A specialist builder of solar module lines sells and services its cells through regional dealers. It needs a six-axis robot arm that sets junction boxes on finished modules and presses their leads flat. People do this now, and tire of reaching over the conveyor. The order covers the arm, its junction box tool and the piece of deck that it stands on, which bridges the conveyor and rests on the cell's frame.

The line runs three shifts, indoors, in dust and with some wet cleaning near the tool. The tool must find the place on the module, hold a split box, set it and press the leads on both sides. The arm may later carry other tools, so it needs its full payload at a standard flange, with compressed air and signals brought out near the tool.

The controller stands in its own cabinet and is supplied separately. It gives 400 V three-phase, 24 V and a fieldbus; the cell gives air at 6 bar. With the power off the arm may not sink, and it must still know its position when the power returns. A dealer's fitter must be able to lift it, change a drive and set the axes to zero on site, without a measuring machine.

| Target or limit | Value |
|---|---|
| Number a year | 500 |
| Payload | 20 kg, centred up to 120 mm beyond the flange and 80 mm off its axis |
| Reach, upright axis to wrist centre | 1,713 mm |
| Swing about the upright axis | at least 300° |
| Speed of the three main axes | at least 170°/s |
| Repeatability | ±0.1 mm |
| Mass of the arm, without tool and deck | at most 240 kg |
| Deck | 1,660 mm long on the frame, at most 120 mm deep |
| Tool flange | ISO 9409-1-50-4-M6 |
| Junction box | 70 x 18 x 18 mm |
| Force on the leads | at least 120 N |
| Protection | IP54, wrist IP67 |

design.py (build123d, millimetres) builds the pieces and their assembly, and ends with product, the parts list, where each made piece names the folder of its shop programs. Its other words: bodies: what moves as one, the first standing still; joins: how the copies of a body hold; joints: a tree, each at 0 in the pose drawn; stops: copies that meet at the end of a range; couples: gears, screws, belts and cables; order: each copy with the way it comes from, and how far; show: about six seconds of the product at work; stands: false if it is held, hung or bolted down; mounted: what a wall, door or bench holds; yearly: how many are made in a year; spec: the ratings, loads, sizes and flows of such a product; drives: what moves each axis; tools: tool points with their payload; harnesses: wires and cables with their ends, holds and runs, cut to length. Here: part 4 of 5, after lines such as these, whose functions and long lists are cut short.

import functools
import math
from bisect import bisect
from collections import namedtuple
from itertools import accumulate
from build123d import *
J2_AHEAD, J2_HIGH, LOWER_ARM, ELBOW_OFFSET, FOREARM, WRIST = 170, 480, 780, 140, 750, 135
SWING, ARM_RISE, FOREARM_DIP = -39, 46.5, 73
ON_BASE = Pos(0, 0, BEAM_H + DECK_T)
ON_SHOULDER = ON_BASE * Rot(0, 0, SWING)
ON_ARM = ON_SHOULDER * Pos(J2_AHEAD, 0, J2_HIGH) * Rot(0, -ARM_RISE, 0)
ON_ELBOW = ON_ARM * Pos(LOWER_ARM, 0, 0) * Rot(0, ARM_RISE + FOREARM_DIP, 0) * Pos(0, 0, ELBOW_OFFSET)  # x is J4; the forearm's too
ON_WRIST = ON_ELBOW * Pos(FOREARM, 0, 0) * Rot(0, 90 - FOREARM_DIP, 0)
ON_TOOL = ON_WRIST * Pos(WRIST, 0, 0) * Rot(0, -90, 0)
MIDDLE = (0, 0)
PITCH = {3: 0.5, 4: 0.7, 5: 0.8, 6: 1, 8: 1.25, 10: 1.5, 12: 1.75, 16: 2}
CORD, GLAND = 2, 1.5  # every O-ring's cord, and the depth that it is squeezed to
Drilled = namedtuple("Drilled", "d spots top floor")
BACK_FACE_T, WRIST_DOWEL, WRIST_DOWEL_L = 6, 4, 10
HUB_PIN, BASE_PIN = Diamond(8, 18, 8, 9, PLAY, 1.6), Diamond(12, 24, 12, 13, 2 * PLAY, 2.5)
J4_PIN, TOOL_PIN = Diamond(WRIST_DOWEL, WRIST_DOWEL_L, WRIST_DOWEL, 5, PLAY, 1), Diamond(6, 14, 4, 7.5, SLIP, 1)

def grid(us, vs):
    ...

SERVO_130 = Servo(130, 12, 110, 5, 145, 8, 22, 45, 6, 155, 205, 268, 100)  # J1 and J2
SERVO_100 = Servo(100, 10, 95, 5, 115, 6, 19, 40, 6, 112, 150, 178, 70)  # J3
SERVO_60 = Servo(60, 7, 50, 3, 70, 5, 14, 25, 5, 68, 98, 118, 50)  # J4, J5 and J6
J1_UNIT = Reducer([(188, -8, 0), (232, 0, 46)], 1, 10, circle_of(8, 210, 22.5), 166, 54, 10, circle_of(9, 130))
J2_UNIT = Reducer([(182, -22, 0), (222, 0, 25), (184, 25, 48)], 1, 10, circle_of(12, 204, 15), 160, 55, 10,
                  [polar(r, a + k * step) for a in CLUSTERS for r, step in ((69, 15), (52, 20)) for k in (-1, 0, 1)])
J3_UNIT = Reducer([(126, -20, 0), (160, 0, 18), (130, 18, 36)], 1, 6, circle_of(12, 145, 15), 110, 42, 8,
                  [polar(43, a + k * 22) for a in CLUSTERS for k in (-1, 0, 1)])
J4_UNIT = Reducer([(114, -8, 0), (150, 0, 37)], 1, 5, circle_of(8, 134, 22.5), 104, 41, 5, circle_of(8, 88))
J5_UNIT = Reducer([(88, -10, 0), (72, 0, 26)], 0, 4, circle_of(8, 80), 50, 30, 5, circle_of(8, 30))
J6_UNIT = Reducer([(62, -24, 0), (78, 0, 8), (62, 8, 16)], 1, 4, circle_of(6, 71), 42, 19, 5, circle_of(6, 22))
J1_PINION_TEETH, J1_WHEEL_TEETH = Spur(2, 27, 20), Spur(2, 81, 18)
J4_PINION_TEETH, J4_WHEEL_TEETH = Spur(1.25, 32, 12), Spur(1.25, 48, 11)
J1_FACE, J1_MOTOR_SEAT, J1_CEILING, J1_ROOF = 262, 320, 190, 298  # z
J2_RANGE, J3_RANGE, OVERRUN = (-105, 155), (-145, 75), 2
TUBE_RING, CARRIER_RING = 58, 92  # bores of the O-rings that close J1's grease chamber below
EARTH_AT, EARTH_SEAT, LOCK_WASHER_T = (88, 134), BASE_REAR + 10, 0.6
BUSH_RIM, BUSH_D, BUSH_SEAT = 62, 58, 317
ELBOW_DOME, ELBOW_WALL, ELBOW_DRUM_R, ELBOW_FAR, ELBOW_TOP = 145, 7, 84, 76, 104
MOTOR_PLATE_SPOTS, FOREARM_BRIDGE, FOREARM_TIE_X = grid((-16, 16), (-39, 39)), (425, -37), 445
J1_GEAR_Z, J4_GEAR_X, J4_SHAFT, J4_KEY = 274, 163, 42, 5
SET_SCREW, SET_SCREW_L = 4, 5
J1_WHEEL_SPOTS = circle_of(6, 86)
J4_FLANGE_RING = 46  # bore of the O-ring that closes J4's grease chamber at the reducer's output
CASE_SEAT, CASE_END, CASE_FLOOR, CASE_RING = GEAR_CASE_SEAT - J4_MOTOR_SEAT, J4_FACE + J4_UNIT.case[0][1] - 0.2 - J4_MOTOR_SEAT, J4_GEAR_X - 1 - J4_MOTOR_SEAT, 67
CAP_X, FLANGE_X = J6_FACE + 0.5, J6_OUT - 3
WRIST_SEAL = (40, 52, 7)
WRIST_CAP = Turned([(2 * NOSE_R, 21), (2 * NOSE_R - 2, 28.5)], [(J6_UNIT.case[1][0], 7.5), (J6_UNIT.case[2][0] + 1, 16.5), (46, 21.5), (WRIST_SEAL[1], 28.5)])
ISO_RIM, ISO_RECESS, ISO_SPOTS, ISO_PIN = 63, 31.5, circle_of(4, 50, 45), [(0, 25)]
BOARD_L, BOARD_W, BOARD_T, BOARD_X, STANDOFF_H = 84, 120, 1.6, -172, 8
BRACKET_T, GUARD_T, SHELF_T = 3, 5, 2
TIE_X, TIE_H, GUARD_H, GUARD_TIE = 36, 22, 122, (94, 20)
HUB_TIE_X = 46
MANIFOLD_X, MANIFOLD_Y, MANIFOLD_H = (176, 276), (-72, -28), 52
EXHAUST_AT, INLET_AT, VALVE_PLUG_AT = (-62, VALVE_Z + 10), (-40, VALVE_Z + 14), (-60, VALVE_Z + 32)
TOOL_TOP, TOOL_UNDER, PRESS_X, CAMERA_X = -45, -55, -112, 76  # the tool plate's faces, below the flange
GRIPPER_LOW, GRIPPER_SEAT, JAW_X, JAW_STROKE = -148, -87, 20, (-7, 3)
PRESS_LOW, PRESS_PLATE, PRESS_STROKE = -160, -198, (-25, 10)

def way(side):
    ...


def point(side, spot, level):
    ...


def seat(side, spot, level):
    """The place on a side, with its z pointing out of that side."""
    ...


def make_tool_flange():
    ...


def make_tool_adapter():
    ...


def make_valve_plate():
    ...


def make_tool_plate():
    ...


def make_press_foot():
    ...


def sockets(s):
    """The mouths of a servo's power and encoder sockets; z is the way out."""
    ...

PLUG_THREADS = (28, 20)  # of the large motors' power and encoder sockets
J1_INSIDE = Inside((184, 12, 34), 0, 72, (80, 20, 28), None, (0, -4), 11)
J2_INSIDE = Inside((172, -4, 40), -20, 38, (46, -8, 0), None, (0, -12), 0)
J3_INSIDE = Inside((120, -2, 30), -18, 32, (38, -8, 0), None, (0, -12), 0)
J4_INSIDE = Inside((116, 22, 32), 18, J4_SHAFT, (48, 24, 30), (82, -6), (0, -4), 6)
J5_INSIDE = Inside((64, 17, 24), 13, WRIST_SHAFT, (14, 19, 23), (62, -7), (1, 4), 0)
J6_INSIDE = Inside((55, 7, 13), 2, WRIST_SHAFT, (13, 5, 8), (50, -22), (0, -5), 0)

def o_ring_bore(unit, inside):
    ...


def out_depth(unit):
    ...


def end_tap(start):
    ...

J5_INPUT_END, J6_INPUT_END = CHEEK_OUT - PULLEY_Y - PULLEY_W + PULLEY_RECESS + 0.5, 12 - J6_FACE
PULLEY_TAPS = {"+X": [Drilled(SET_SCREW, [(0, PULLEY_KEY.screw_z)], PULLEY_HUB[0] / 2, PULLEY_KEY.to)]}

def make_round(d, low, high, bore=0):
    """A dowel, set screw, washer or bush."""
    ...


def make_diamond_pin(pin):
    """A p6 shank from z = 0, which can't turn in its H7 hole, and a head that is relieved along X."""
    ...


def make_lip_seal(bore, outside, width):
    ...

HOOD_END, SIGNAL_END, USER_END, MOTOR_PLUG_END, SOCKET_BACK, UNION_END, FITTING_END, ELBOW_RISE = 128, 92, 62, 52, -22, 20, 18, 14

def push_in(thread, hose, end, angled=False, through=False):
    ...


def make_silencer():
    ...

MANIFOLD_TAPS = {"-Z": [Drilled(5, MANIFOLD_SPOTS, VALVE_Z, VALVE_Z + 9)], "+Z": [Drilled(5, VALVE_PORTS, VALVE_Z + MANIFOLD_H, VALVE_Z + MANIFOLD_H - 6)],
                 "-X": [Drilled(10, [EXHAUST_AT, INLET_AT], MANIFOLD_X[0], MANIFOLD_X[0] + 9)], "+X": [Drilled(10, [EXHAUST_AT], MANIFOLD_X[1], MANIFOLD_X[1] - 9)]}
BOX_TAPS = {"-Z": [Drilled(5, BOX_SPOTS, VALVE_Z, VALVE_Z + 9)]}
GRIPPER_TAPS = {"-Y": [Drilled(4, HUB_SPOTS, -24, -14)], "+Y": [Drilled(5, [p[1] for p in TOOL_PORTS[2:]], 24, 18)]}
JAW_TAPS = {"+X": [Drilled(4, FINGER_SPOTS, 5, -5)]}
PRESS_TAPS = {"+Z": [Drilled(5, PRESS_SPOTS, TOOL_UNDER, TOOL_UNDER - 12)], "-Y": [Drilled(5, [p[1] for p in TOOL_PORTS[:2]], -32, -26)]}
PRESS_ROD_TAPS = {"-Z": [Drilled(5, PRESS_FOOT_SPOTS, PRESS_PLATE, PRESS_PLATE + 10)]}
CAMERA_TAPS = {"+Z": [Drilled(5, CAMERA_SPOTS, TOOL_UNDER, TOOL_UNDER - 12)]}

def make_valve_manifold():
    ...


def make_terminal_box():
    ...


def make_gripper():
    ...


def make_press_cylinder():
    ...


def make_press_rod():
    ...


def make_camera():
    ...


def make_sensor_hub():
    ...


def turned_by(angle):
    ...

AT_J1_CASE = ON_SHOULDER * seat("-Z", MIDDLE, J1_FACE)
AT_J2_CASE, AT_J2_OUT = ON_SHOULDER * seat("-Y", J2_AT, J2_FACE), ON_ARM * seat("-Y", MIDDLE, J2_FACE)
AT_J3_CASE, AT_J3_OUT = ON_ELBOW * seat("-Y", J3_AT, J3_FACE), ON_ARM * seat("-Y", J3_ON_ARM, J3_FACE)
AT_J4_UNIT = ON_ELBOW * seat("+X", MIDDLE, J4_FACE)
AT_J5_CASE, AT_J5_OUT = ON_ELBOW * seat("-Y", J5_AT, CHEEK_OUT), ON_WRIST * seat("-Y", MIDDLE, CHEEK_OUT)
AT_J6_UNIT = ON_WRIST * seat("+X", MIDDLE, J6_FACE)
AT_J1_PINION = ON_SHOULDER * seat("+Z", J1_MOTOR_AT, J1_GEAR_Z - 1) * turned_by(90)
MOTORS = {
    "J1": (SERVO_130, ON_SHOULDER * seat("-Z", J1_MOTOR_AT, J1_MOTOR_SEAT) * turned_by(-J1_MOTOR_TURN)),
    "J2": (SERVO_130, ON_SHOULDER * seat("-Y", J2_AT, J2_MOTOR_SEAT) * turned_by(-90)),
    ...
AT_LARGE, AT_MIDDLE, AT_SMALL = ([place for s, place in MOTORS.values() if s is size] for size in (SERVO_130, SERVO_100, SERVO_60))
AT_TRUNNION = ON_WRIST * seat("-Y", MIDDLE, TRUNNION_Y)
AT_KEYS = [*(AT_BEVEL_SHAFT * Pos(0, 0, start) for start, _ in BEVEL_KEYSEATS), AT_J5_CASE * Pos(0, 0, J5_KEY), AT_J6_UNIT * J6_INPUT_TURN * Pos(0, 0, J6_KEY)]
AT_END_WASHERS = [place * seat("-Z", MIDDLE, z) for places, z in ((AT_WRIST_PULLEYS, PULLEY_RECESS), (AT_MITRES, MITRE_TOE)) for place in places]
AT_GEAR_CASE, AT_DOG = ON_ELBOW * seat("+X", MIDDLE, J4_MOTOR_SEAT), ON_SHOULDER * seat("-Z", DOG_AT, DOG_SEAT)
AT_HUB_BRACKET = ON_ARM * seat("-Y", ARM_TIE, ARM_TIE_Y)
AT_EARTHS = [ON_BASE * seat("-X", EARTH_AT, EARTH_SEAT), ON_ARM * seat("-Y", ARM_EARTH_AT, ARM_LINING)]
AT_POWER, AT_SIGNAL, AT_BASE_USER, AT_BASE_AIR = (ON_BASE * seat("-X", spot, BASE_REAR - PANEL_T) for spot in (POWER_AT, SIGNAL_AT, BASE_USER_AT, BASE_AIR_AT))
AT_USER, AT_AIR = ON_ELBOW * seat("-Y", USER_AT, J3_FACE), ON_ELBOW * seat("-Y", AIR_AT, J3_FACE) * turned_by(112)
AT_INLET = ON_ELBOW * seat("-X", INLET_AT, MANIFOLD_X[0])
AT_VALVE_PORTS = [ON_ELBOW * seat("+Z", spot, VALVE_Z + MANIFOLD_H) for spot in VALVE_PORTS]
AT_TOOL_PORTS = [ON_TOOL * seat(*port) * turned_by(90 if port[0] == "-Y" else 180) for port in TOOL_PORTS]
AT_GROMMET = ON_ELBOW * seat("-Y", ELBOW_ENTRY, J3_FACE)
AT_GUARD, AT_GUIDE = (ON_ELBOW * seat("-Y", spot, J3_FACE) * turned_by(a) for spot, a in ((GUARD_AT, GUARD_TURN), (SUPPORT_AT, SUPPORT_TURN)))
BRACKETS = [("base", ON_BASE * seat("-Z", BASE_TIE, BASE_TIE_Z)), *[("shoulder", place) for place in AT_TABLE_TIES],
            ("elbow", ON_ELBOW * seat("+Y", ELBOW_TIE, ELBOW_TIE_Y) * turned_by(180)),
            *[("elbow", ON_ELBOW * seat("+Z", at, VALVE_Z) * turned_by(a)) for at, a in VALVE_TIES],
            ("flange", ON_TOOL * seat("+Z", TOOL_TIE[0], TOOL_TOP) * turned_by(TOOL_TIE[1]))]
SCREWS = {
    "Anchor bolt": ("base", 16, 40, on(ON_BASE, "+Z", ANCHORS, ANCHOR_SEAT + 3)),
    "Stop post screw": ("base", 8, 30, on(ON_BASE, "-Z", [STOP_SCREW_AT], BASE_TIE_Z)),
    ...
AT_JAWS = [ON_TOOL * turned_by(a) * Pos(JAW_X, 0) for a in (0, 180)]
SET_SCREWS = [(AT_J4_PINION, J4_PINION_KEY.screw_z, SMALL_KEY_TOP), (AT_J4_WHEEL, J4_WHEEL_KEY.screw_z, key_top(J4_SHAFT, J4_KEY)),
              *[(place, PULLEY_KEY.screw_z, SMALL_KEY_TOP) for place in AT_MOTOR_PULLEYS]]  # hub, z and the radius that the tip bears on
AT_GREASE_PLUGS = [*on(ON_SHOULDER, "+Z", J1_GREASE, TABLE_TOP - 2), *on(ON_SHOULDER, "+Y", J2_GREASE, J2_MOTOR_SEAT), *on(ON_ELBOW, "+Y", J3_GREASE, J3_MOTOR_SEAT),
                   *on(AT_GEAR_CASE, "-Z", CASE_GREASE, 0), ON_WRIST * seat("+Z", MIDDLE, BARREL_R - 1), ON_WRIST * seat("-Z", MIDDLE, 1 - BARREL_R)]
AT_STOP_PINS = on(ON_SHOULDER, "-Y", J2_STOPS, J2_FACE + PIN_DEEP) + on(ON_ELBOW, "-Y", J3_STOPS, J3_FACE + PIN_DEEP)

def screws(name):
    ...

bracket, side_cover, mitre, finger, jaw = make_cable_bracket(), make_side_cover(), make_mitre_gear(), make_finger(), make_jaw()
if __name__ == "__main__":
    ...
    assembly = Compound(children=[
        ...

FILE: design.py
        ON_WRIST * seat("+X", MIDDLE, CAP_X + WRIST_CAP.inside[2][1]) * make_lip_seal(*WRIST_SEAL),  # J6 oil seal-1
        ON_WRIST * seat("+X", MIDDLE, FLANGE_X) * make_tool_flange(),  # Tool flange-1
        *[p * seat("+X", (0, z), r + SET_SCREW_L) * make_round(SET_SCREW, -SET_SCREW_L, 0) for p, z, r in SET_SCREWS],  # Set screw
        *[p * make_round(8, -8, 0) for p in AT_GREASE_PLUGS],  # Grease plug
        ON_ELBOW * Pos(0, 0, ELBOW_TOP) * make_valve_plate(),  # Valve plate-1
        ON_ELBOW * make_valve_manifold(),  # Valve manifold-1
        ON_ELBOW * make_terminal_box(),  # Terminal box-1
        *[ON_ELBOW * seat(side, EXHAUST_AT, x) * make_silencer() for side, x in zip(("-X", "+X"), MANIFOLD_X)],  # Silencer
        AT_INLET * push_in(10, 8, UNION_END),  # Supply fitting-1

        *[p * push_in(5, 6, FITTING_END) for p in AT_VALVE_PORTS],  # Valve fitting
        ON_TOOL * Pos(0, 0, TOOL_TOP - 3) * turned_by(-90) * make_tool_adapter(),  # Tool adapter-1
        ON_WRIST * seat("-X", ISO_PIN[0], WRIST + TOOL_PIN.shank) * turned_by(90) * make_diamond_pin(TOOL_PIN),  # Tool dowel-1
        ON_TOOL * make_tool_plate(),  # Tool plate-1
        ON_TOOL * make_gripper(),  # Gripper-1
        *[p * jaw for p in AT_JAWS],  # Gripper jaw
        *[p * finger for p in AT_JAWS],  # Finger
        ON_TOOL * make_press_cylinder(),  # Press cylinder-1
        ON_TOOL * make_press_rod(),  # Press rod-1
        ON_TOOL * make_press_foot(),  # Press foot-1
        ON_TOOL * make_camera(),  # Camera-1
        ON_TOOL * make_sensor_hub(),  # Sensor hub-1
        *[p * push_in(5, 6, FITTING_END, True) for p in AT_TOOL_PORTS],  # Throttle fitting
        *screws("Anchor bolt"),  # Anchor bolt
        *screws("Stop post screw"),  # Stop post screw
        *screws("Stop dog screw"),  # Stop dog screw
        *screws("Tube screw"),  # Tube screw
        *screws("Panel screw"),  # Panel screw
        *[p * make_round(10, 0, LOCK_WASHER_T, 5.3) for p in AT_EARTHS],  # Earth lock washer
        *screws("Earth screw"),  # Earth screw
        *screws("Socket screw"),  # Socket screw
        *screws("Shelf screw"),  # Shelf screw
        *screws("Standoff screw"),  # Standoff screw
        *screws("Board screw"),  # Board screw
        *screws("Base bracket screw"),  # Base bracket screw
        *screws("J1 carrier screw"),  # J1 carrier screw
        *screws("J1 case screw"),  # J1 case screw
        *screws("Centre gear screw"),  # Centre gear screw
        *screws("J1 motor screw"),  # J1 motor screw
        *screws("Shoulder bracket screw"),  # Shoulder bracket screw
        *screws("J2 motor screw"),  # J2 motor screw
        *screws("J2 case screw"),  # J2 case screw
        *screws("J2 hub screw"),  # J2 hub screw
        *screws("Arm bracket screw"),  # Arm bracket screw
        *screws("Arm earth screw"),  # Arm earth screw
        *screws("J3 hub screw"),  # J3 hub screw
        *screws("J3 case screw"),  # J3 case screw
        *screws("J3 motor screw"),  # J3 motor screw
        *screws("J4 motor screw"),  # J4 motor screw
        *screws("Gear case screw"),  # Gear case screw
        *screws("Elbow bracket screw"),  # Elbow bracket screw
        *screws("J4 case screw"),  # J4 case screw
        *screws("Guard screw"),  # Guard screw
        *screws("Elbow cover screw"),  # Elbow cover screw
        *screws("J4 output screw"),  # J4 output screw
        *screws("Forearm screw"),  # Forearm screw
        *screws("J5 motor screw"),  # J5 motor screw
        *screws("J6 motor screw"),  # J6 motor screw
        *screws("Motor plate screw"),  # Motor plate screw
        *screws("J5 case screw"),  # J5 case screw
        *screws("Side cover screw"),  # Side cover screw
        *screws("J5 output screw"),  # J5 output screw
        *screws("Trunnion screw"),  # Trunnion screw
        *screws("J5 end screw"),  # J5 end screw
        *screws("Bevel end screw"),  # Bevel end screw
        *screws("J6 end screw"),  # J6 end screw
        *screws("Cap screw"),  # Cap screw
        *screws("Flange screw"),  # Flange screw
        *screws("Valve plate screw"),  # Valve plate screw
        *screws("Valve screw"),  # Valve screw
        *screws("Valve bracket screw"),  # Valve bracket screw
        *screws("Adapter screw"),  # Adapter screw
        *screws("Tool plate screw"),  # Tool plate screw
        *screws("Tool screw"),  # Tool screw
        *screws("Gripper screw"),  # Gripper screw
        *screws("Tool bracket screw"),  # Tool bracket screw
        *screws("Hub screw"),  # Hub screw
        *screws("Front finger screw"),  # Front finger screw
        *screws("Rear finger screw"),  # Rear finger screw
        *screws("Press foot screw"),  # Press foot screw
    ])


# ---------------------------------------------------------------- the product
def at(frame, *xyz):
    return [round(v, 3) for v in (frame * Pos(*xyz)).position]


def toward(frame, side, length=1):
    """A side's direction, or any vector, of a frame in the product's frame."""
    return [round(v * length, 6) for v in (frame * Pos(way(side) if isinstance(side, str) else side)).position - frame.position]


def copies(name, *numbers):
    """Names of copies; without numbers, all the screws of that name."""
    return [f"{name}-{k}" for k in numbers or range(1, len(SCREWS[name][3]) + 1)]


def thread(d, pitch, start, end, male=False):
    return {"male": male, "d": d, "pitch": pitch, "from": [0, 0, start], "to": [0, 0, end]}


def tapped(cuts):
    return [{"male": False, "d": c.d, "pitch": 1 if c.d == 10 and abs(c.top - c.floor) < 10 else PITCH[c.d], "from": list(point(side, s, c.top)), "to": list(point(side, s, c.floor))}
            for side, holes in cuts.items() for c in holes for s in c.spots]


def bought(what, finish, material, grams, threads=()):
    return {"bought": what, "finish": finish, "material": material, "grams": grams, **({"threads": threads} if threads else {})}


WHITE, BLACK, STEEL, ALU, NICKEL = "#efeeea paint", "black paint", "alloy steel 42CrMo4", "aluminium 6061-T6", "nickel"
MADE = {
    ("ductile iron", WHITE): ["Base", "Shoulder", "Lower arm"],
    ("aluminium A356", WHITE): ["Elbow", "Forearm", "Wrist body"],  # the foundry treats them to T6, which no step lists
    ("PC-ABS", "#efeeea plastic"): ["Elbow cover", "Side cover"],
    (ALU, WHITE): ["J4 flange", "Wrist cap", "Valve plate"],
    (ALU, "aluminium"): ["J4 gear case", "Tool adapter", "Tool plate", "Finger", "Press foot"],
    ("mild steel S235", WHITE): ["Bridge deck", "Deck beam", "Deck rib"],
    (STEEL, WHITE): ["Stop post", "Stop dog"],
    (STEEL, "blackened steel"): ["Stop pin"],
    ("acetal (POM)", "black plastic"): ["J1 cable bush"],
    ("mild steel S235", "dark grey paint"): ["Connector panel"],
    ("mild steel S235", "zinc steel"): ["Motor plate"],
    ("structural steel S355", WHITE): ["Cable bracket", "Hub bracket", "Cable guard", "Cable guide"],
    ("steel DC01", "zinc steel"): ["Board shelf"],
    ("case-hardening steel 16MnCr5", "steel"): ["J1 pinion", "J1 centre gear", "J4 pinion", "J4 wheel"],
    ("steel C45", "blackened steel"): ["J1 cable tube", "J4 cable tube", "Trunnion", "Bevel shaft", "Spacer", "Tool flange"],
    ("rubber NBR", "black rubber"): ["Panel gasket"],
    ("FR4", "green"): ["Encoder board"],
}
pieces = {name: {"folder": name.lower().replace(" ", "_"), "material": material, "finish": finish} for (material, finish), names in MADE.items() for name in names}
PAINTED_OVER = ("J2 case screw", "J2 hub screw", "J3 case screw", "J3 hub screw", "Forearm screw", "Guard screw", "Arm bracket screw")
PLATED = ("Earth screw", "Arm earth screw", "Side cover screw", "Elbow cover screw", "Panel screw", "Socket screw", "Shoulder bracket screw", "Valve plate screw", "Valve screw", "Valve bracket screw", "Tool screw", "Hub screw")
for name, (_, m, length, _) in SCREWS.items():
    pieces[name] = {"bought": f"ISO4762 M{m}x{length}", "finish": WHITE if name in PAINTED_OVER else "zinc steel" if name in PLATED else "blackened steel"}
for name, s, rating, grams in (("Main motor", SERVO_130, "3.5 kW 400 V 12 N m", (7200, 3100, 2000, 450)), ("Elbow motor", SERVO_100, "1.5 kW 400 V 4.8 N m", (2500, 1400, 900, 180)),
                               ("Wrist motor", SERVO_60, "400 W 400 V 1.27 N m", (720, 380, 340, 70))):
    for part, g, plug in zip(("stator", "rotor", "brake", "encoder"), grams, (0, 0, *PLUG_THREADS)):
        pieces[f"{name} {part}"] = bought(f"AC servo motor {rating}, frame {s.frame}, with shaft seal, 24 V brake and absolute encoder", "steel" if part == "rotor" else BLACK,
                                          ALU if part == "encoder" else "steel C45", g)
        if plug and s is SERVO_130:
            mouth = sockets(s)[part == "encoder"]
            pieces[f"{name} {part}"]["threads"] = [{"male": True, "d": plug, "pitch": 1, "from": at(mouth, 0, 0, 0), "to": at(mouth, 0, 0, -10)}]
REDUCERS = {
    "J1": (J1_UNIT, J1_INSIDE, 40, "hollow cycloidal reducer size 60C with angular contact bearings", (5900, 8100, 900)),
    "J2": (J2_UNIT, J2_INSIDE, 121, "cycloidal reducer size 125N with angular contact bearings", (4900, 9000, 350)),
    "J3": (J3_UNIT, J3_INSIDE, 126, "cycloidal reducer size 42N with angular contact bearings", (2200, 4000, 190)),
    "J4": (J4_UNIT, J4_INSIDE, 50, "hollow strain wave reducer size 32 with crossed roller bearing", (2300, 1300, 500)),
    "J5": (J5_UNIT, J5_INSIDE, 80, "strain wave reducer size 25 with crossed roller bearing", (620, 400, 190)),
    "J6": (J6_UNIT, J6_INSIDE, 50, "strain wave reducer size 20 with crossed roller bearing", (470, 250, 150)),
}
for axis, (unit, inside, ratio, what, grams) in REDUCERS.items():
    taps = {"output": {"+Z": [Drilled(unit.out_m, unit.out_spots, unit.out_z, unit.out_z - out_depth(unit))]},
            "input": {"J1": {"-Z": [Drilled(5, J1_WHEEL_SPOTS, J1_FACE - J1_GEAR_Z, -1)]}, "J5": end_tap(J5_INPUT_END), "J6": end_tap(J6_INPUT_END)}.get(axis, {}), "case": {}}
    for part, g in zip(("case", "output", "input"), grams):
        finish = "steel" if part != "case" else WHITE if axis in ("J2", "J3") else "#a9a9b2 paint"
        pieces[f"{axis} reducer {part}"] = bought(f"{what}, {ratio}:1", finish, STEEL, g, tapped(taps[part]))
    pieces[f"{axis} O-ring"] = {"bought": f"ORING {o_ring_bore(unit, inside):g}x{CORD}"}
for name, bore in (("Tube", TUBE_RING), ("Carrier", CARRIER_RING), ("Main motor", SERVO_130.spigot), ("Elbow motor", SERVO_100.spigot), ("J4 motor", SERVO_60.spigot), ("Gear case", CASE_RING), ("J4 flange", J4_FLANGE_RING)):
    pieces[f"{name} O-ring"] = {"bought": f"ORING {bore}x{CORD}"}
for ring, share in (("inner", 0.3), ("outer", 0.7)):
    pieces[f"Shaft bearing {ring}"] = bought("ball bearing 6900-2Z, 10 x 22 x 6", "steel", "bearing steel 100Cr6", 10 * share)
    pieces[f"J5 bearing {ring}"] = bought("ball bearing 6812-2RS, 60 x 78 x 10", "steel", "bearing steel 100Cr6", 105 * share)
    pieces[f"Input bearing {ring}"] = bought("ball bearing 6300-2Z, 10 x 35 x 11", "steel", "bearing steel 100Cr6", 55 * share)
HEAVY_DUTY = "modular heavy-duty connector pair 16B with gland: two modules 3 x 40 A + 4 x 10 A 830 V, one 20 x 16 A 500 V, two leading earth contacts"
GRIPPER, CYLINDER = "pneumatic parallel gripper cylinder, bore 25, 6 bar, with two reed switches", "guided pneumatic cylinder, bore 20, stroke 35, 6 bar"
pieces |= {
    "Base dowel": {"bought": f"ISO2338 {BASE_PIN.d}x{BASE_PIN.length}"},
    **{name: bought(f"diamond locating pin {pin.shank_d} p6 x {pin.length}, head {pin.d - pin.play:g}, hardened and ground", "steel", "tool steel O1", grams)
       for name, pin, grams in (("Base diamond pin", BASE_PIN, 18), ("Hub dowel", HUB_PIN, 6), ("J4 diamond pin", J4_PIN, 0.8), ("Tool dowel", TOOL_PIN, 1.6))},
    "Wrist dowel": {"bought": f"ISO2338 {WRIST_DOWEL}x{WRIST_DOWEL_L}"},
    "Anchor washer": {"bought": "ISO7089 M16", "finish": "blackened steel"},
    "Set screw": {"bought": f"ISO4026 M{SET_SCREW}x{SET_SCREW_L}"}, "Pinion set screw": {"bought": "ISO4026 M6x8"},
    "Grease plug": {"bought": "ISO4026 M8x8"},
    "Earth lock washer": bought("serrated lock washer DIN 6798 A 5.3", "zinc steel", "spring steel", 0.3),
    "Standoff": bought("hexagon spacer M3 x 8, tapped through", "brass", "brass C360", 1.3, [thread(3, 0.5, 0, STANDOFF_H)]),
    "Tie mount": bought("self-adhesive cable tie mount 28 x 28", "white plastic", "PA6", 2),
    "Grommet": bought("split cable grommet for a 48 mm hole", "black rubber", "rubber EPDM", 22),
    "J1 oil seal": bought("radial shaft seal 55 x 72 x 8", "black rubber", "rubber NBR", 18),
    "J4 oil seal": bought("radial shaft seal 32 x 42 x 7", "black rubber", "rubber NBR", 7),
    "J5 oil seal": bought("radial shaft seal 60 x 70 x 7", "black rubber", "rubber NBR", 10),
    "Bevel oil seal": bought("radial shaft seal 12 x 19 x 5", "black rubber", "rubber NBR", 2),
    "J6 oil seal": bought("radial shaft seal 40 x 52 x 7", "black rubber", "rubber NBR", 9),
    "J5 belt": bought("timing belt HTD 480-5M-9", "black rubber", "rubber CR", 16),
    "J6 belt": bought("timing belt HTD 640-5M-9", "black rubber", "rubber CR", 21),
    "Motor pulley": bought("timing belt pulley HTD 24-5M-09 with hub, bore 14 with keyway", "aluminium", ALU, 38, tapped(PULLEY_TAPS)),
    "Wrist pulley": bought("timing belt pulley HTD 24-5M-09, bore 10 with keyway", "aluminium", ALU, 30),
    "Mitre gear": bought("hardened mitre bevel gear, module 1.5, 20 teeth, bore 10 with keyway", "steel", "case-hardening steel 16MnCr5", 50),
    "Shaft key": bought("parallel key DIN 6885 A 3 x 3 x 8", "steel", "steel C45", 0.5),
    "End washer": bought("shaft end washer 4.5 x 14 x 1.5", "blackened steel", "steel C45", 1.6),
    "Stop buffer": bought("polyurethane buffer sleeve 20 x 32 x 22, 90 Shore A", "#e4e4e0 plastic", "TPU", 13),
    "Dog buffer": bought("polyurethane buffer pad 24 x 24 x 4, 90 Shore A", "#e4e4e0 plastic", "TPU", 3),
    "Power socket": bought(HEAVY_DUTY, "grey paint", "aluminium A380", 170),
    "Power hood": bought(HEAVY_DUTY, "grey paint", "aluminium A380", 260),
    "Power gland": bought(HEAVY_DUTY, NICKEL, "brass C360", 90),
    "Signal socket": bought("M23 panel socket, 19 poles", NICKEL, "brass C360", 45, [thread(20, 1.5, 0, -8, True), thread(23, 1, 5, 15, True)]),
    "Signal plug": bought("M23 cable plug, 19 poles", NICKEL, "brass C360", 110, [thread(23, 1, 5, 15)]),
    "User socket": bought("M12 panel socket, 8 poles", NICKEL, "brass C360", 20, [thread(16, 1.5, 0, -8, True), thread(12, 1, 5, 15, True)]),
    "User plug": bought("M12 cable plug, 8 poles", NICKEL, "brass C360", 35, [thread(12, 1, 5, 15)]),
    "Angled user plug": bought("M12 angled cable plug, 8 poles", NICKEL, "brass C360", 45, [thread(12, 1, 5, 15)]),
    "Motor plug": bought("round motor plug, 6 poles 630 V 28 A", BLACK, "aluminium A380", 70, [thread(PLUG_THREADS[0], 1, -10, 0)]),
    "Encoder plug": bought("round encoder plug, 7 poles", BLACK, "aluminium A380", 40, [thread(PLUG_THREADS[1], 1, -10, 0)]),
    "Air inlet": bought("push-in bulkhead union, 8 mm", "#1c54c8 plastic", "PBT-GF30", 20, [thread(16, 1.5, 0, -9.5, True)]),
    "Air outlet": bought("push-in bulkhead elbow, 8 mm", "#1c54c8 plastic", "PBT-GF30", 24, [thread(16, 1.5, 0, -9.5, True)]),
    "Supply fitting": bought("push-in fitting M10 x 1, 8 mm", "#1c54c8 plastic", "PBT-GF30", 12, [thread(10, 1, 0, -6.5, True)]),
    "Valve fitting": bought("push-in fitting M5, 6 mm", NICKEL, "brass C360", 5, [thread(5, 0.8, 0, -4, True)]),
    "Throttle fitting": bought("push-in throttle elbow M5, 6 mm", "black plastic", "PBT-GF30", 8, [thread(5, 0.8, 0, -4, True)]),
    "Silencer": bought("sintered silencer M10 x 1", "brass", "sintered bronze", 10, [thread(10, 1, 0, -6, True)]),
    "Valve manifold": bought("manifold with two 5/2 solenoid valves, 24 V 1 W", "#e4e4e0 paint", ALU, 380, tapped(MANIFOLD_TAPS)),
    "Terminal box": bought("fieldbus I/O box IP65, 24 V", "white plastic", "PC", 320, tapped(BOX_TAPS)),
    "Gripper": bought(GRIPPER, "aluminium", ALU, 620, tapped(GRIPPER_TAPS)),
    "Gripper jaw": bought(GRIPPER, "steel", "stainless steel 420", 70, tapped(JAW_TAPS)),
    "Press cylinder": bought(CYLINDER, "aluminium", ALU, 600, tapped(PRESS_TAPS)),
    "Press rod": bought(CYLINDER, "steel", "steel C45", 260, tapped(PRESS_ROD_TAPS)),
    "Camera": bought("vision sensor with ring light, 24 V 4 W", "aluminium", ALU, 260, tapped(CAMERA_TAPS)),
    "Sensor hub": bought("M8 sensor distributor, 4 ports, 24 V", "black plastic", "PBT-GF30", 80),
}


def motor(name, k, *parts):
    return [f"{name} motor {part}-{k}" for part in parts or ("stator", "brake", "encoder")]


def reducer(axis):
    return [f"{axis} reducer {part}-1" for part in ("case", "output", "input")]


def rings(name, k=1):
    return [f"{name} bearing inner-{k}", f"{name} bearing outer-{k}"]


def firsts(*names):
    return [f"{name}-1" for name in names]


bodies = {
    "base": firsts("Bridge deck", "Base", "J1 reducer output"),
    "shoulder": [*firsts("Shoulder", "J1 reducer case", "J1 O-ring", "J1 oil seal", "J1 cable bush", "Stop dog", "J2 reducer case", "J2 O-ring"), *motor("Main", 1), *motor("Main", 2),
                 *copies("Main motor O-ring", 1, 2), *copies("Motor plug", 1, 2), *copies("Encoder plug", 1, 2), *copies("Grease plug", 1, 2, 3, 4),
                 *copies("Dog buffer", 1, 2), *copies("Stop pin", 1, 2), *copies("Stop buffer", 1, 2)],
    "lower arm": [*firsts("Lower arm", "J2 reducer output", "J3 reducer output", "Hub bracket"), *copies("Hub dowel", 2, 3), "Earth lock washer-2"],
    "elbow": [*firsts("Elbow", "Elbow cover", "J3 reducer case", "J3 O-ring", "J4 reducer case", "J4 O-ring", "J4 gear case", "J4 oil seal", "Gear case O-ring", "J4 motor O-ring", "Grommet", "Cable guard", "Cable guide",
                      "Elbow motor O-ring", "Angled user plug", "Air outlet", "Valve plate", "Valve manifold", "Terminal box", "Supply fitting"), "User socket-2",
              *motor("Elbow", 1), *motor("Wrist", 1), *copies("Grease plug", 5, 6, 7, 8), *copies("Stop pin", 3, 4), *copies("Stop buffer", 3, 4), *copies("Silencer", 1, 2), *copies("Valve fitting", 1, 2, 3, 4)],
    "forearm": [*firsts("Forearm", "J4 reducer output", "J4 flange", "J4 flange O-ring", "J4 cable tube", "J5 reducer case", "J5 O-ring", "J5 bearing outer", "J5 oil seal", "J5 belt", "J6 belt"),
                *motor("Wrist", 2), *motor("Wrist", 3), *copies("Motor plate", 1, 2), *copies("Side cover", 1, 2), *firsts("J4 diamond pin", "Wrist dowel")],
    "wrist": [*firsts("Wrist body", "J5 reducer output", "Trunnion", "J5 bearing inner", "Input bearing outer", "J6 reducer case", "J6 O-ring", "Wrist cap", "J6 oil seal"),
              *copies("Shaft bearing outer", 1, 2), *copies("Grease plug", 9, 10), "Bevel oil seal-1", "Wrist dowel-2"],
    "flange": [*firsts("Tool flange", "J6 reducer output", "Tool adapter", "Tool dowel", "Tool plate", "Gripper", "Press cylinder", "Camera", "Sensor hub"),
               *copies("Throttle fitting", 1, 2, 3, 4), *copies("Wrist dowel", 3, 4)],
    "front jaw": ["Gripper jaw-1", "Finger-1"],
    "rear jaw": ["Gripper jaw-2", "Finger-2"],
    "press": firsts("Press rod", "Press foot"),
    "J1 input": firsts("J1 reducer input", "J1 centre gear"),
    "J1 rotor": firsts("Main motor rotor", "J1 pinion", "Pinion set screw"),
    "J2 rotor": ["Main motor rotor-2", "J2 reducer input-1"],
    "J3 rotor": firsts("Elbow motor rotor", "J3 reducer input"),
    "J4 input": ["J4 reducer input-1", "J4 wheel-1", "Set screw-2"],
    "J4 rotor": firsts("Wrist motor rotor", "J4 pinion", "Set screw"),
    "J5 input": ["J5 reducer input-1", "Wrist pulley-1", "End washer-1", "Shaft key-3"],
    "J5 rotor": ["Wrist motor rotor-2", "Motor pulley-1", "Set screw-3"],
    "J6 input": ["J6 reducer input-1", "Input bearing inner-1", "Mitre gear-2", "End washer-4", "Shaft key-4", *copies("Spacer", 3, 4)],
    "J6 bevel shaft": ["Bevel shaft-1", "Mitre gear-1", "Wrist pulley-2", *copies("End washer", 2, 3), *copies("Shaft key", 1, 2), *copies("Spacer", 1, 2), *copies("Shaft bearing inner", 1, 2)],
    "J6 rotor": ["Wrist motor rotor-3", "Motor pulley-2", "Set screw-4"],
}
for name, (body_name, *_) in SCREWS.items():
    bodies[body_name] += copies(name)
for k, (body_name, _) in enumerate(BRACKETS):
    bodies[body_name] += copies("Cable bracket", k + 1)


def hinge(name, parent, child, frame, side, *limits):
    return {"name": name, "type": "hinge", "on": parent, "moves": child, "at": at(frame, 0, 0, 0), "axis": toward(frame, side), **({"range": list(limits)} if limits else {})}


def slide(name, frame, side, stroke):
    return {"name": name, "type": "slide", "on": "flange", "moves": name, "at": at(frame, 0, 0, GRIPPER_LOW), "axis": toward(frame, side), "range": list(stroke)}


J2_POSE, J3_POSE, J5_POSE = 90 - ARM_RISE, ARM_RISE + FOREARM_DIP - 90, 90 - FOREARM_DIP  # from upright, square and straight
# The ranges are the bare robot's. In the cell the controller narrows them: the deck is in J2's way, the tool meets the forearm at 126 degrees of J5, and its dress pack winds up on J6
joints = [
    hinge("J1", "base", "shoulder", AT_J1_CASE, "-Z", -170 - SWING, 170 - SWING),
    hinge("J2", "shoulder", "lower arm", AT_J2_CASE, "-Z", *(end - J2_POSE for end in J2_RANGE)),
    hinge("J3", "lower arm", "elbow", AT_J3_CASE, "-Z", *(end - J3_POSE for end in J3_RANGE)),
    hinge("J4", "elbow", "forearm", AT_J4_UNIT, "+Z", -200, 200),
    hinge("J5", "forearm", "wrist", ON_WRIST, "+Y", -150 - J5_POSE, 150 - J5_POSE),
    hinge("J6", "wrist", "flange", AT_J6_UNIT, "+Z", -360, 360),
    slide("front jaw", AT_JAWS[0], "+X", JAW_STROKE),
    slide("rear jaw", AT_JAWS[1], "+X", JAW_STROKE),
    slide("press", ON_TOOL * Pos(PRESS_X, 0), "-Z", PRESS_STROKE),
    *[hinge(f"{axis} rotor", parent, f"{axis} rotor", MOTORS[axis][1], "+Z") for axis, parent in zip(MOTORS, ("shoulder", "shoulder", "elbow", "elbow", "forearm", "forearm"))],
    hinge("J1 input", "shoulder", "J1 input", AT_J1_CASE, "+Z"),
    hinge("J4 input", "elbow", "J4 input", AT_J4_UNIT, "+Z"),
    hinge("J5 input", "forearm", "J5 input", AT_J5_CASE, "-Z"),
    hinge("J6 input", "wrist", "J6 input", AT_J6_UNIT, "+Z"),
    hinge("J6 bevel shaft", "wrist", "J6 bevel shaft", AT_TRUNNION, "+Z"),
]
couples = [
    *[{"follows": f"{axis} {'rotor' if axis in ('J2', 'J3') else 'input'}", "drive": axis, "ratio": -ratio, "between": reducer(axis)[:0:-1], "unit": True} for axis, (_, _, ratio, *_) in REDUCERS.items()],
    {"follows": "J1 rotor", "drive": "J1 input", "ratio": -J1_WHEEL_TEETH.teeth / J1_PINION_TEETH.teeth, "between": ["J1 pinion-1", "J1 centre gear-1"]},
    {"follows": "J4 rotor", "drive": "J4 input", "ratio": -J4_WHEEL_TEETH.teeth / J4_PINION_TEETH.teeth, "between": ["J4 pinion-1", "J4 wheel-1"]},
    {"follows": "J5 rotor", "drive": "J5 input", "between": ["Motor pulley-1", "Wrist pulley-1"], "belt": "J5 belt-1"},
    {"follows": "J6 bevel shaft", "drive": "J6 input", "ratio": -1, "between": ["Mitre gear-1", "Mitre gear-2"]},
    {"follows": "J6 rotor", "drive": "J6 bevel shaft", "between": ["Motor pulley-2", "Wrist pulley-2"], "belt": "J6 belt-1"},  # the rotor also turns once for each turn of J5
]
drives = [
    {"joint": "J1", "by": motor("Main", 1, "stator", "rotor"), "rated": 600, "peak": 1500, "speed": 197, "brake": True},
    {"joint": "J2", "by": motor("Main", 2, "stator", "rotor"), "rated": 1225, "peak": 2800, "speed": 190, "brake": True},
    {"joint": "J3", "by": motor("Elbow", 1, "stator", "rotor"), "rated": 412, "peak": 1000, "speed": 210, "brake": True},
    {"joint": "J4", "by": motor("Wrist", 1, "stator", "rotor"), "rated": 65, "peak": 170, "speed": 410, "brake": True},
    {"joint": "J5", "by": motor("Wrist", 2, "stator", "rotor"), "rated": 63, "peak": 137, "speed": 410, "brake": True},
    {"joint": "J6", "by": motor("Wrist", 3, "stator", "rotor"), "rated": 33, "peak": 73, "speed": 620, "brake": True, "with": "J5"},
    {"joint": "front jaw", "by": ["Gripper-1", "Gripper jaw-1"], "rated": 65, "peak": 100, "speed": 100},
    {"joint": "rear jaw", "by": ["Gripper-1", "Gripper jaw-2"], "rated": 65, "peak": 100, "speed": 100},  # one piston moves both jaws together
    {"joint": "press", "by": ["Press cylinder-1", "Press rod-1"], "rated": 140, "peak": 185, "speed": 300},
]
# Round dowels are m6 in H7 holes, keys sit in P9 seats, and oil seals have a rubber rim 0.3 over size; all are drawn at their nominal size
# The three covers, the trunnion, the wrist cap, the forearm's flange and the faces of the J5 and J6 outputs are bedded in liquid gasket:
# neutral silicone under the covers, anaerobic between metal faces. It holds nothing and isn't drawn
joins = [
    *[[c, "Bridge deck-1", "press"] for c in firsts("Base dowel", "Base diamond pin")], *[[c, "Bridge deck-1", "glue"] for c in copies("Tie mount", 1, 2, 3, 4)],
    ["Hub dowel-1", "Base-1", "press"], ["Hub dowel-2", "Lower arm-1", "press"], ["Hub dowel-3", "Lower arm-1", "press"], ["Tool dowel-1", "Tool adapter-1", "press"],
    ["J1 oil seal-1", "Shoulder-1", "press"], ["J6 oil seal-1", "Wrist cap-1", "press"], ["Grommet-1", "Elbow-1", "press"], ["J4 cable tube-1", "J4 flange-1", "press"],
    ["J4 oil seal-1", "J4 gear case-1", "press"], ["J5 oil seal-1", "Forearm-1", "press"], ["Bevel oil seal-1", "Trunnion-1", "press"], ["J1 cable bush-1", "Shoulder-1", "press"],
    ["J5 bearing inner-1", "Trunnion-1", "press"], ["Input bearing inner-1", "J6 reducer input-1", "press"],
    *[[c, "Bevel shaft-1", "press"] for c in copies("Shaft bearing inner", 1, 2) + copies("Shaft key", 1, 2)], ["Shaft key-3", "J5 reducer input-1", "press"], ["Shaft key-4", "J6 reducer input-1", "press"],
    ["J4 diamond pin-1", "J4 flange-1", "press"], *[[f"Wrist dowel-{k}", mate, "press"] for k, mate in enumerate(firsts("J4 flange", "Wrist body", "Tool flange", "Tool adapter"), 1)],
    *[[f"Stop pin-{k}", mate, "press"] for k, mate in enumerate(firsts("Shoulder", "Shoulder", "Elbow", "Elbow"), 1)],
    *[[c, "Stop dog-1", "glue"] for c in copies("Dog buffer", 1, 2)],
    *[[c, "Bridge deck-1", "weld"] for c in copies("Deck beam", 1, 2, 3) + copies("Deck rib", 1, 2)], *[[rib, beam, "weld"] for rib, beam in grid(copies("Deck rib", 1, 2), copies("Deck beam", 1, 2))],
]


def put(names, frame, side, travel=60):
    return {"put": [names] if isinstance(names, str) else names, "from": toward(frame, side), "travel": travel}


def screw_in(name, *numbers):
    _, _, length, places = SCREWS[name]
    return put(copies(name, *numbers), places[numbers[0] - 1 if numbers else 0], "+Z", length + 12)


def one_by_one(name):
    return [screw_in(name, k + 1) for k in range(len(SCREWS[name][3]))]


def set_screw(k):
    return put(f"Set screw-{k}", SET_SCREWS[k - 1][0], "+X", 25)


def shaft_key(k):
    return put(f"Shaft key-{k}", AT_KEYS[k - 1], "+X", 25)


def end_screw(k):
    name, number = (("J5 end screw", 1), ("Bevel end screw", 1), ("Bevel end screw", 2), ("J6 end screw", 1))[k - 1]
    return [put(f"End washer-{k}", AT_END_WASHERS[k - 1], "+Z", 25), screw_in(name, number)]


def stop_pins(*numbers):
    return [put(f"@stop {k}", AT_STOP_PINS[k - 1], "+Z") for k in numbers]


def group(name, first, *steps):
    return {"group": name, "steps": [{"put": [first] if isinstance(first, str) else first}, *steps]}


def sealed(axis, frame, side, *steps):
    return group(f"{axis} reducer", reducer(axis), put(f"{axis} O-ring-1", frame, side, 90), *steps)


def whole_motor(name, k):
    return motor(name, k, "stator", "rotor", "brake", "encoder")


def belt_motor(axis, k):
    place = MOTORS[axis][1]
    return [group(f"{axis} motor", whole_motor("Wrist", k + 1), put(f"Motor plate-{k}", place, "+Z"), screw_in(f"{axis} motor screw"), put(f"Motor pulley-{k}", place, "+Z"), set_screw(k + 2)),
            put(f"@{axis} motor", place, "+Z", 140), screw_in("Motor plate screw", *range(4 * k - 3, 4 * k + 1)),
            put(f"{axis} belt-1", place, "+Z"), put(f"Wrist pulley-{k}", place, "+Z"), *end_screw(k)]  # then the plate is slid back to tension the belt


order = [
    {"put": ["Bridge deck-1"]}, *[put(c, ON_BASE, "-Z") for c in copies("Deck beam", 1, 2, 3) + copies("Deck rib", 1, 2)],
    put(firsts("Base dowel", "Base diamond pin"), ON_BASE, "+Z"), put(copies("Tie mount", 1, 2, 3, 4), ON_BASE, "+Z"),
    sealed("J1", ON_BASE, "+Z", put("J1 centre gear-1", ON_BASE, "+Z"), screw_in("Centre gear screw")),
    *[group(f"stop {k}", f"Stop pin-{k}", put(f"Stop buffer-{k}", place, "-Z")) for k, place in enumerate(AT_STOP_PINS, 1)],
    group("dog", "Stop dog-1", put("Dog buffer-1", AT_DOG, "+Y"), put("Dog buffer-2", AT_DOG, "-Y")),
    group("shoulder", "Shoulder-1", *stop_pins(1, 2), put("J1 cable bush-1", ON_BASE, "-Z", 90), put("J1 oil seal-1", ON_BASE, "-Z", 70), put("@J1 reducer", ON_BASE, "-Z"), screw_in("J1 case screw"),
          put("@dog", ON_BASE, "-Z"), screw_in("Stop dog screw")),
    group("foot", "Base-1", put("Hub dowel-1", ON_BASE, "+Z"), put("Stop post-1", ON_BASE, "+Z"), screw_in("Stop post screw"),
          put("Carrier O-ring-1", ON_BASE, "+Z"), put("@shoulder", ON_BASE, "+Z"), screw_in("J1 carrier screw"), put("Tube O-ring-1", ON_BASE, "-Z", 200),
          put("J1 cable tube-1", ON_BASE, "-Z", 340), screw_in("Tube screw"), put("Cable bracket-1", ON_BASE, "-Z", 160), screw_in("Base bracket screw")),
    put("@foot", ON_BASE, "+Z"), *[put(washer, ON_BASE, "+Z") for washer in copies("Anchor washer", 1, 2, 3, 4)], *one_by_one("Anchor bolt"),
    put(copies("Grease plug", 1, 2), ON_BASE, "+Z", 25), put(copies("Grease plug", 3, 4), ON_SHOULDER, "+Y", 140),
    group("J1 motor", whole_motor("Main", 1), put("Main motor O-ring-1", ON_BASE, "-Z"), put("J1 pinion-1", ON_BASE, "-Z"), put("Pinion set screw-1", AT_J1_PINION, "+X", 25)),
    put("@J1 motor", ON_BASE, "+Z", 350), *one_by_one("J1 motor screw"),
    put("Cable bracket-2", ON_BASE, "+Z"), screw_in("Shoulder bracket screw", 1, 2), put("Cable bracket-3", ON_BASE, "+Z"), screw_in("Shoulder bracket screw", 3, 4),
    sealed("J2", ON_SHOULDER, "+Y"), put("@J2 reducer", ON_SHOULDER, "-Y", 120), screw_in("J2 case screw"),
    put("Main motor O-ring-2", ON_SHOULDER, "+Y", 140), put(whole_motor("Main", 2), ON_SHOULDER, "+Y", 280), *one_by_one("J2 motor screw"),
    *[put(f"{name}-{k + 1}", place * mouth, "+Z", 20) for k, place in enumerate(AT_LARGE) for name, mouth in zip(("Motor plug", "Encoder plug"), sockets(SERVO_130))],
    group("lower arm", "Lower arm-1", put(copies("Hub dowel", 2, 3), ON_ARM, "+Y")), put("@lower arm", ON_ARM, "-Y"), screw_in("J2 hub screw"),
    group("J4 gear case", "J4 gear case-1", put("J4 oil seal-1", ON_ELBOW, "+X"), put(copies("Grease plug", 7, 8), ON_ELBOW, "-X", 25)),
    group("J4 motor", whole_motor("Wrist", 1), put("J4 motor O-ring-1", ON_ELBOW, "+X"), put("J4 pinion-1", ON_ELBOW, "+X"), set_screw(1), put("@J4 gear case", ON_ELBOW, "+X"), screw_in("J4 motor screw")),
    sealed("J3", ON_ELBOW, "+Y"), sealed("J4", ON_ELBOW, "-X", put("J4 wheel-1", ON_ELBOW, "-X"), set_screw(2)),

    group("elbow", "Elbow-1", *stop_pins(3, 4), {"put": ["@J4 motor"], "path": [toward(ON_ELBOW, move) for move in ((-18, 0, 0), (-48, 0, -36), (0, 150, 0))]}, screw_in("Gear case screw"),
          {"put": ["Cable bracket-4"], "path": [toward(ON_ELBOW, move) for move in ((0, 20, 0), (40, 0, 0), (0, 130, 0))]}, screw_in("Elbow bracket screw"), put("Gear case O-ring-1", ON_ELBOW, "+X"),
          put("@J4 reducer", ON_ELBOW, "+X"), screw_in("J4 case screw"), put("@J3 reducer", ON_ELBOW, "-Y"), screw_in("J3 case screw"),
          put(copies("Grease plug", 5, 6), ON_ELBOW, "+Y", 140), put("Elbow motor O-ring-1", ON_ELBOW, "+Y", 140), put(whole_motor("Elbow", 1), ON_ELBOW, "+Y", 180), screw_in("J3 motor screw"),
          put(["Grommet-1", "User socket-2", "Air outlet-1"], ON_ELBOW, "-Y")),
    put("@elbow", ON_ARM, "+Y"), screw_in("J3 hub screw"), put("Hub bracket-1", ON_ARM, "-Y", 90), screw_in("Arm bracket screw"),
    put(firsts("Cable guard", "Cable guide"), ON_ELBOW, "-Y", 150), screw_in("Guard screw"),
    group("J4 flange", "J4 flange-1", put("J4 cable tube-1", ON_ELBOW, "-X"), put("J4 diamond pin-1", ON_ELBOW, "-X"), put("Wrist dowel-1", ON_ELBOW, "+X"),
          put("J4 flange O-ring-1", ON_ELBOW, "-X", 120)),
    put("@J4 flange", ON_ELBOW, "+X", 120), screw_in("J4 output screw"),
    group("forearm", "Forearm-1", put("J5 oil seal-1", ON_ELBOW, "-Y")), put("@forearm", ON_ELBOW, "+X"), *one_by_one("Forearm screw"),
    group("wrist body", "Wrist body-1", put("Grease plug-9", ON_WRIST, "+Z", 25), put("Grease plug-10", ON_WRIST, "-Z", 25), put("Wrist dowel-2", ON_WRIST, "+Y")), put("@wrist body", ON_ELBOW, "+X", 120),
    sealed("J5", ON_ELBOW, "-Y", shaft_key(3)), put("@J5 reducer", ON_ELBOW, "+Y"), screw_in("J5 case screw"), screw_in("J5 output screw"),
    group("bevel shaft", "Bevel shaft-1", put(rings("Shaft", 2), AT_TRUNNION, "+Z"), put("Spacer-2", AT_TRUNNION, "+Z"), shaft_key(2)),
    group("trunnion", "Trunnion-1", put(rings("J5"), AT_TRUNNION, "-Z"), put("Bevel oil seal-1", AT_TRUNNION, "-Z"), put("@bevel shaft", AT_TRUNNION, "+Z", 70), put(rings("Shaft", 1), AT_TRUNNION, "-Z"),
          put("Spacer-1", AT_TRUNNION, "-Z"), shaft_key(1), put("Mitre gear-1", AT_TRUNNION, "-Z"), *end_screw(3)),
    put("@trunnion", ON_ELBOW, "-Y", 80), screw_in("Trunnion screw"),
    sealed("J6", ON_WRIST, "-X", *[put(names, ON_WRIST, "-X") for names in (rings("Input"), "Spacer-4", "Spacer-3")], shaft_key(4), put("Mitre gear-2", ON_WRIST, "-X"), *end_screw(4)),
    put("@J6 reducer", ON_WRIST, "+X", 90),
    put("Wrist cap-1", ON_WRIST, "+X"), screw_in("Cap screw"), put("J6 oil seal-1", ON_WRIST, "+X"),
    group("tool flange", "Tool flange-1", put("Wrist dowel-3", ON_WRIST, "-X")), put("@tool flange", ON_WRIST, "+X"), screw_in("Flange screw"),
    *belt_motor("J5", 1), *belt_motor("J6", 2), put("Earth lock washer-2", ON_ARM, "-Y", 90), screw_in("Arm earth screw"),
    group("panel", "Connector panel-1", put("Board shelf-1", ON_BASE, "+X"), screw_in("Shelf screw"), put(copies("Standoff", 1, 2, 3, 4), ON_BASE, "+Z"), screw_in("Standoff screw"),
          put("Encoder board-1", ON_BASE, "+Z", 130), screw_in("Board screw"), put(firsts("Power socket", "Power hood", "Power gland"), ON_BASE, "-X"), screw_in("Socket screw"),  # the hood is latched on in the cell
          put(firsts("Signal socket", "User socket", "Air inlet"), ON_BASE, "-X")),
    put("Earth lock washer-1", ON_BASE, "-X"), screw_in("Earth screw"), put("Panel gasket-1", ON_BASE, "-X"), put("@panel", ON_BASE, "-X", 130), screw_in("Panel screw"), put(firsts("Signal plug", "User plug"), ON_BASE, "-X"),
    put("Elbow cover-1", ON_ELBOW, "+Y", 90), screw_in("Elbow cover screw"),
    put("Side cover-1", ON_ELBOW, "-Y"), screw_in("Side cover screw", *range(1, 7)), put("Side cover-2", ON_ELBOW, "+Y"), screw_in("Side cover screw", *range(7, 13)),
    group("valves", "Valve plate-1", put(firsts("Valve manifold", "Terminal box") + copies("Cable bracket", 5, 6), ON_ELBOW, "+Z"), screw_in("Valve screw"), screw_in("Valve bracket screw"),
          put(copies("Valve fitting", 1, 2, 3, 4), ON_ELBOW, "+Z"), put(firsts("Silencer", "Supply fitting"), ON_ELBOW, "-X"), put("Silencer-2", ON_ELBOW, "+X")),
    put("@valves", ON_ELBOW, "+Z"), screw_in("Valve plate screw"), put("Angled user plug-1", ON_ELBOW, "-Y"),
    group("adapter", "Tool adapter-1", put("Tool dowel-1", ON_TOOL, "+Z"), put("Wrist dowel-4", ON_TOOL, "-Z")), put("@adapter", ON_TOOL, "-Z"), screw_in("Adapter screw"),
    group("tool", "Tool plate-1", put(firsts("Press cylinder", "Press rod"), ON_TOOL, "-Z"), put("Camera-1", ON_TOOL, "-Z"), screw_in("Tool screw"),
          put("Cable bracket-7", ON_TOOL, "+Z"), screw_in("Tool bracket screw"), put("Press foot-1", ON_TOOL, "-Z"), screw_in("Press foot screw"), put(copies("Throttle fitting", 1, 2), ON_TOOL, "-Y")),
    put("@tool", ON_TOOL, "-Z", 20), screw_in("Tool plate screw"),
    group("gripper", ["Gripper-1", *copies("Gripper jaw", 1, 2)], put("Finger-1", ON_TOOL, "-Z"), screw_in("Front finger screw"), put("Finger-2", ON_TOOL, "-Z"), screw_in("Rear finger screw"),
          put(copies("Throttle fitting", 3, 4), ON_TOOL, "+Y"), put("Sensor hub-1", ON_TOOL, "-Y"), screw_in("Hub screw")),
    put("@gripper", ON_TOOL, "-Y", 150), screw_in("Gripper screw"),
]

# ---------------------------------------------------------------- wiring
# The controller stands in a cabinet of its own, with the breakers and fuses of every rail, the stop button and the cell's door interlocks, and feeds through the floor cables:
#   400 V three-phase from six servo drives: J1 and J2 9 A (27 at peak) on 40 A contacts, J3 4 A (12) and J4 to J6 1.3 A on 16 A contacts; power connector, arm harness, motor plugs
#   protective earth; the same way to each motor's frame, and to a screw of its own in the base and in the lower arm
#   screens; each encoder cable's drain wire has the seventh pin, and goes through the board to its standoffs and the M23 connector
#   24 V 4 A from six brake outputs, which its stop circuit cuts together with the drives; the same way
#   5 V 0.9 A and six RS-485 pairs; M23 connector, encoder board (which adds a fuse and the 3.6 V backup cell), a screened cable to each encoder
#   24 V 1 A and the fieldbus; M12 connectors, valve manifold, I/O box, dress pack, sensor hub, reed switches and camera
#   air at 6 bar; bulkhead unions, valve manifold, dress pack, gripper and press cylinder
def spot_on(frame, xyz, side, word="out"):
    return {"at": at(frame, *xyz), word: toward(frame, side)}


def end_at(copy, by, frame, xyz=(0, 0, 0), side="+Z", **more):
    return {"on": copy, "by": by, **spot_on(frame, xyz, side), **more}


def tie_on(k, bundle):
    return {"tie": f"Cable bracket-{k}", **spot_on(BRACKETS[k - 1][1], (TIE_X, 0, TIE_H + bundle / 2), "+X", "along")}


def led(frame, *points):
    return [at(frame, *p) for p in points]


def covered(cover, *via):
    return {"via": list(via), "cover": cover}


def cable(kind, d, start, end, nets=(), amps=0.15):
    colours = ("red", "black", "blue", "violet", "brown", "white", "green", "yellow")
    cores = [[net, str(k + 1), str(k + 1), colours[k % len(colours)], amps] for k, net in enumerate(nets)]
    return {"kind": kind, "d": d, "from": start, "to": end, **({"cores": cores} if cores else {})}


def lead(name, kind, d, start, end, length, points, nets=()):
    return {"name": name, "ends": {"a": start, "b": end}, "runs": [["a", length, *points, "b"]], "cables": [cable(kind, d, "a", "b", nets)]}


def encoder_nets(axis):
    return ["+5V", "GND", f"{axis}_A", f"{axis}_B", "VBAT", "GND", "SHIELD"]


MOTOR_WIRES = {"J1": ("Main", 1, "AWG14", 9), "J2": ("Main", 2, "AWG14", 9), "J3": ("Elbow", 1, "AWG18", 4),
               "J4": ("Wrist", 1, "AWG22", 1.3), "J5": ("Wrist", 2, "AWG22", 1.3), "J6": ("Wrist", 3, "AWG22", 1.3)}  # motor, copy, wire and amps
MOTOR_PINS = [("U", "brown"), ("V", "black"), ("W", "grey"), ("PE", "green-yellow"), ("BRAKE", "red"), ("BRAKE_0V", "blue")]
SIGNAL_NETS = ["VIN", "VIN", "GND", "GND", *(f"{axis}_{line}" for axis in MOTORS for line in "AB"), "SHIELD", "SHIELD"]
USER_NETS, SENSOR_NETS = ["24V", "0V", "BUS_A", "BUS_B"], ["24V", "0V", "OPEN", "SHUT", "FOUND"]
BUNDLE_D = 22
HOSE_8, HOSE_6, USER_CABLE = "blue PU hose 8x5", "light blue PU hose 6x4", "4x0.25 screened robot cable"

motor_ends, motor_wires = {}, []
for n, (axis, (name, k, size, amps)) in enumerate(MOTOR_WIRES.items()):
    s, place = MOTORS[axis]
    for what, part, mouth, plug, kinds in zip(("power", "encoder"), ("brake", "encoder"), sockets(s), ("Motor plug", "Encoder plug"), (("M23 6", "Mini-Fit 2x3"), ("M17 7", "Micro-Fit 2x4"))):
        socket = motor(name, k, part)[0]
        motor_ends[f"{axis} {what}"] = (end_at(socket, kinds[0], place * mouth, (0, 0, MOTOR_PLUG_END), drawn=f"{plug}-{k}", keyed="axis label") if s is SERVO_130
                                        else end_at(socket, kinds[1], place * mouth, row=toward(place * mouth, "+X"), fitted_in_place=True, keyed="axis label"))
    motor_ends[f"{axis} board"] = {"board": "Encoder board-1", "ref": f"J{n + 1}", "keyed": "axis label"}
    motor_wires += [[net if net == "PE" else f"{axis}_{net}", f"power.{6 * n + pin}", f"{axis} power.{pin}", f"{size if pin < 5 else 'AWG24'} flex 600 V {colour}", amps if pin < 4 else 0.6 * (pin > 4)]
                    for pin, (net, colour) in enumerate(MOTOR_PINS, 1)]
motor_wires += [["PE", f"power.{pin}", f"{end}.1", "AWG14 flex 600 V green-yellow", 0] for pin, end in ((4, "earth"), (10, "arm earth"))]
BEHIND = (0, 0, SOCKET_BACK)

arm_harness = {
    "name": "Arm", "after": "Forearm screw-8",
    "ends": {**motor_ends,
             "power": end_at("Connector panel-1", "heavy-duty 36", AT_POWER, (0, 0, -12), "-Z", drawn="Power socket-1", amps=16, fitted_in_place=True),
             "earth": end_at("Earth screw-1", "ring M5", ON_BASE, (EARTH_SEAT, *EARTH_AT), "-Z", row=toward(ON_BASE, "-X")),
             "arm earth": end_at("Arm earth screw-1", "ring M5", AT_EARTHS[1], side="+Y", row=toward(AT_EARTHS[1], "+Z")),
             "user in": end_at("Connector panel-1", "M12 8", AT_BASE_USER, BEHIND, "-Z", drawn="User socket-1", fitted_in_place=True),
             "user out": end_at("Elbow-1", "M12 8", AT_USER, BEHIND, "-Z", drawn="User socket-2", fitted_in_place=True),
             "air in": end_at("Air inlet-1", "fitting", AT_BASE_AIR, BEHIND, "-Z"),
             "air out": end_at("Air outlet-1", "fitting", AT_AIR, BEHIND, "-Z")},
    "holds": {"foot": tie_on(1, 31), "fork": spot_on(ON_SHOULDER, (0, 0, BUSH_SEAT + 25), "+Z", "along"),
              "table": tie_on(2, BUNDLE_D), "rear": tie_on(3, 19), "elbow": tie_on(4, 13),
              "hub": {"tie": "Hub bracket-1", **spot_on(AT_HUB_BRACKET, (HUB_TIE_X, 0, TIE_H + BUNDLE_D / 2), "+X", "along")},
              "guard": {"tie": "Cable guard-1", **spot_on(AT_GUARD, (*GUARD_TIE, GUARD_H - GUARD_T - BUNDLE_D / 2), "-X", "along")},
              "grommet": {"by": "Grommet-1", **spot_on(AT_GROMMET, (0, 0, -3), "-Z", "along")},
              "bridge": {"tie": "Forearm-1", **spot_on(ON_ELBOW, (FOREARM_TIE_X, 0, FOREARM_BRIDGE[1] - 11), "+X", "along")}},
    "runs": [covered("ties", "power", 195, *led(ON_BASE, (-180, 80, 104), (-142, 76, 108), (-126, 30, 106)), "foot"),  # led level, clear of the board
             ["power", 150, *led(ON_BASE, (-185, 80, 72), (-205, 90, 95)), "earth"],
             ["user in", 210, "foot"], ["air in", 210, "foot"], *[[f"{axis} board", 155, "foot"] for axis in MOTORS],  # long enough to draw the panel out and change the cell
             # Under J1 a turn of slack winds and unwinds in a wear sleeve, which glides on the ground deck
             covered("sleeve", "foot", 760, *led(ON_BASE, (-25, 45, 85), (55, 100, 68), (125, 30, 56), (100, -55, 54), (32, -40, 70), (2, -4, 130), (0, 0, 240)), "fork"),
             covered("sleeve", "fork", 150, *led(ON_SHOULDER, (-5, -14, 378), (-26, -46, 380)), "table"),
             covered("sleeve", "fork", 150, *led(ON_SHOULDER, (-10, 13, 378), (-50, 30, 380)), "rear"),
             covered("sleeve", "rear", 260, *led(ON_SHOULDER, (-140, 60, 385), (-140, 0, 445), (-118, -22, 488)), "J1 power"),
             ["rear", 335, *led(ON_SHOULDER, (-145, 70, 390), (-150, 10, 480), (-120, -25, 540)), "J1 encoder"],
             covered("sleeve", "rear", 420, *led(ON_SHOULDER, (-118, 110, 340), (-70, 175, 338), (10, 195, 335), (80, 175, 322)), "J2 power"),
             ["rear", 445, *led(ON_SHOULDER, (-128, 110, 348), (-80, 182, 346), (10, 206, 340), (75, 208, 325)), "J2 encoder"],
             covered("sleeve", "table", 465, *led(ON_SHOULDER, (-80, -150, 338), (-25, -200, 345), (90, -195, 405)), "hub"),
             ["hub", 115, *led(ON_ARM, (95, -178, 22), (116, -158, 34)), "arm earth"],
             covered("sleeve", "hub", 850, *led(ON_ARM, (200, -175, 0), (560, -165, 0), (700, -172, 10), (790, -182, -5)), "guard"),  # J3's slack lies inside the earthed lower arm, in a wear sleeve
             covered("sleeve", "guard", 145, *led(ON_ELBOW, (54, -160, -8)), "grommet"),
             covered("sleeve", "grommet", 220, *led(ON_ELBOW, (50, 20, -35), (10, 80, -45)), "J3 power"),
             ["grommet", 260, *led(ON_ELBOW, (45, 20, -25), (8, 95, -40)), "J3 encoder"],
             covered("tape", "grommet", 145, *led(ON_ELBOW, (70, 15, -5)), "J4 power"),
             ["grommet", 148, *led(ON_ELBOW, (56, -20, -14), (46, 22, -2)), "J4 encoder"],
             ["grommet", 140, *led(ON_ELBOW, (98, -18, 0)), "user out"],
             ["grommet", 155, *led(ON_ELBOW, (100, -12, -36)), "air out"],
             covered("tape", "grommet", 285, *led(ON_ELBOW, (55, -25, -30), (0, 0, -60), (-52, 2, -62), (-80, -8, -34)), "elbow"),
             ["elbow", 502, *led(ON_ELBOW, (146, 0, 0), (265, 0, -3)), "bridge"],  # through J4 the wires lie loose, so that each twists about its own axis
             *[["bridge", length, end] for end, length in (("J5 power", 112), ("J5 encoder", 126), ("J6 power", 100), ("J6 encoder", 116))]],
    "wires": motor_wires,
    "cables": [*[cable("6x0.14 screened torsion robot cable, twisted pairs and drain wire", 4.4, f"{axis} board", f"{axis} encoder", encoder_nets(axis)) for axis in MOTORS],
               cable(USER_CABLE, 4.8, "user in", "user out", USER_NETS, 1), cable("black PU hose 8x5", 8, "air in", "air out")],
}
signal_harness = {
    "name": "Signal", "after": "Signal socket-1",
    "ends": {"socket": end_at("Connector panel-1", "M23 19", AT_SIGNAL, BEHIND, "-Z", drawn="Signal socket-1"), "board": {"board": "Encoder board-1", "ref": "J7"}},
    "runs": [covered("twisted", "socket", 85, *led(ON_BASE, (-190, -30, 94)), "board")],
    "wires": [[net, f"socket.{pin}", f"board.{pin}", f"AWG24 PTFE {'red' if pin < 3 else 'black' if pin < 5 else 'grey' if net == 'SHIELD' else ('violet', 'blue')[pin % 2]}", 0.45 if pin < 5 else 0.05]
              for pin, net in enumerate(SIGNAL_NETS, 1)],
}
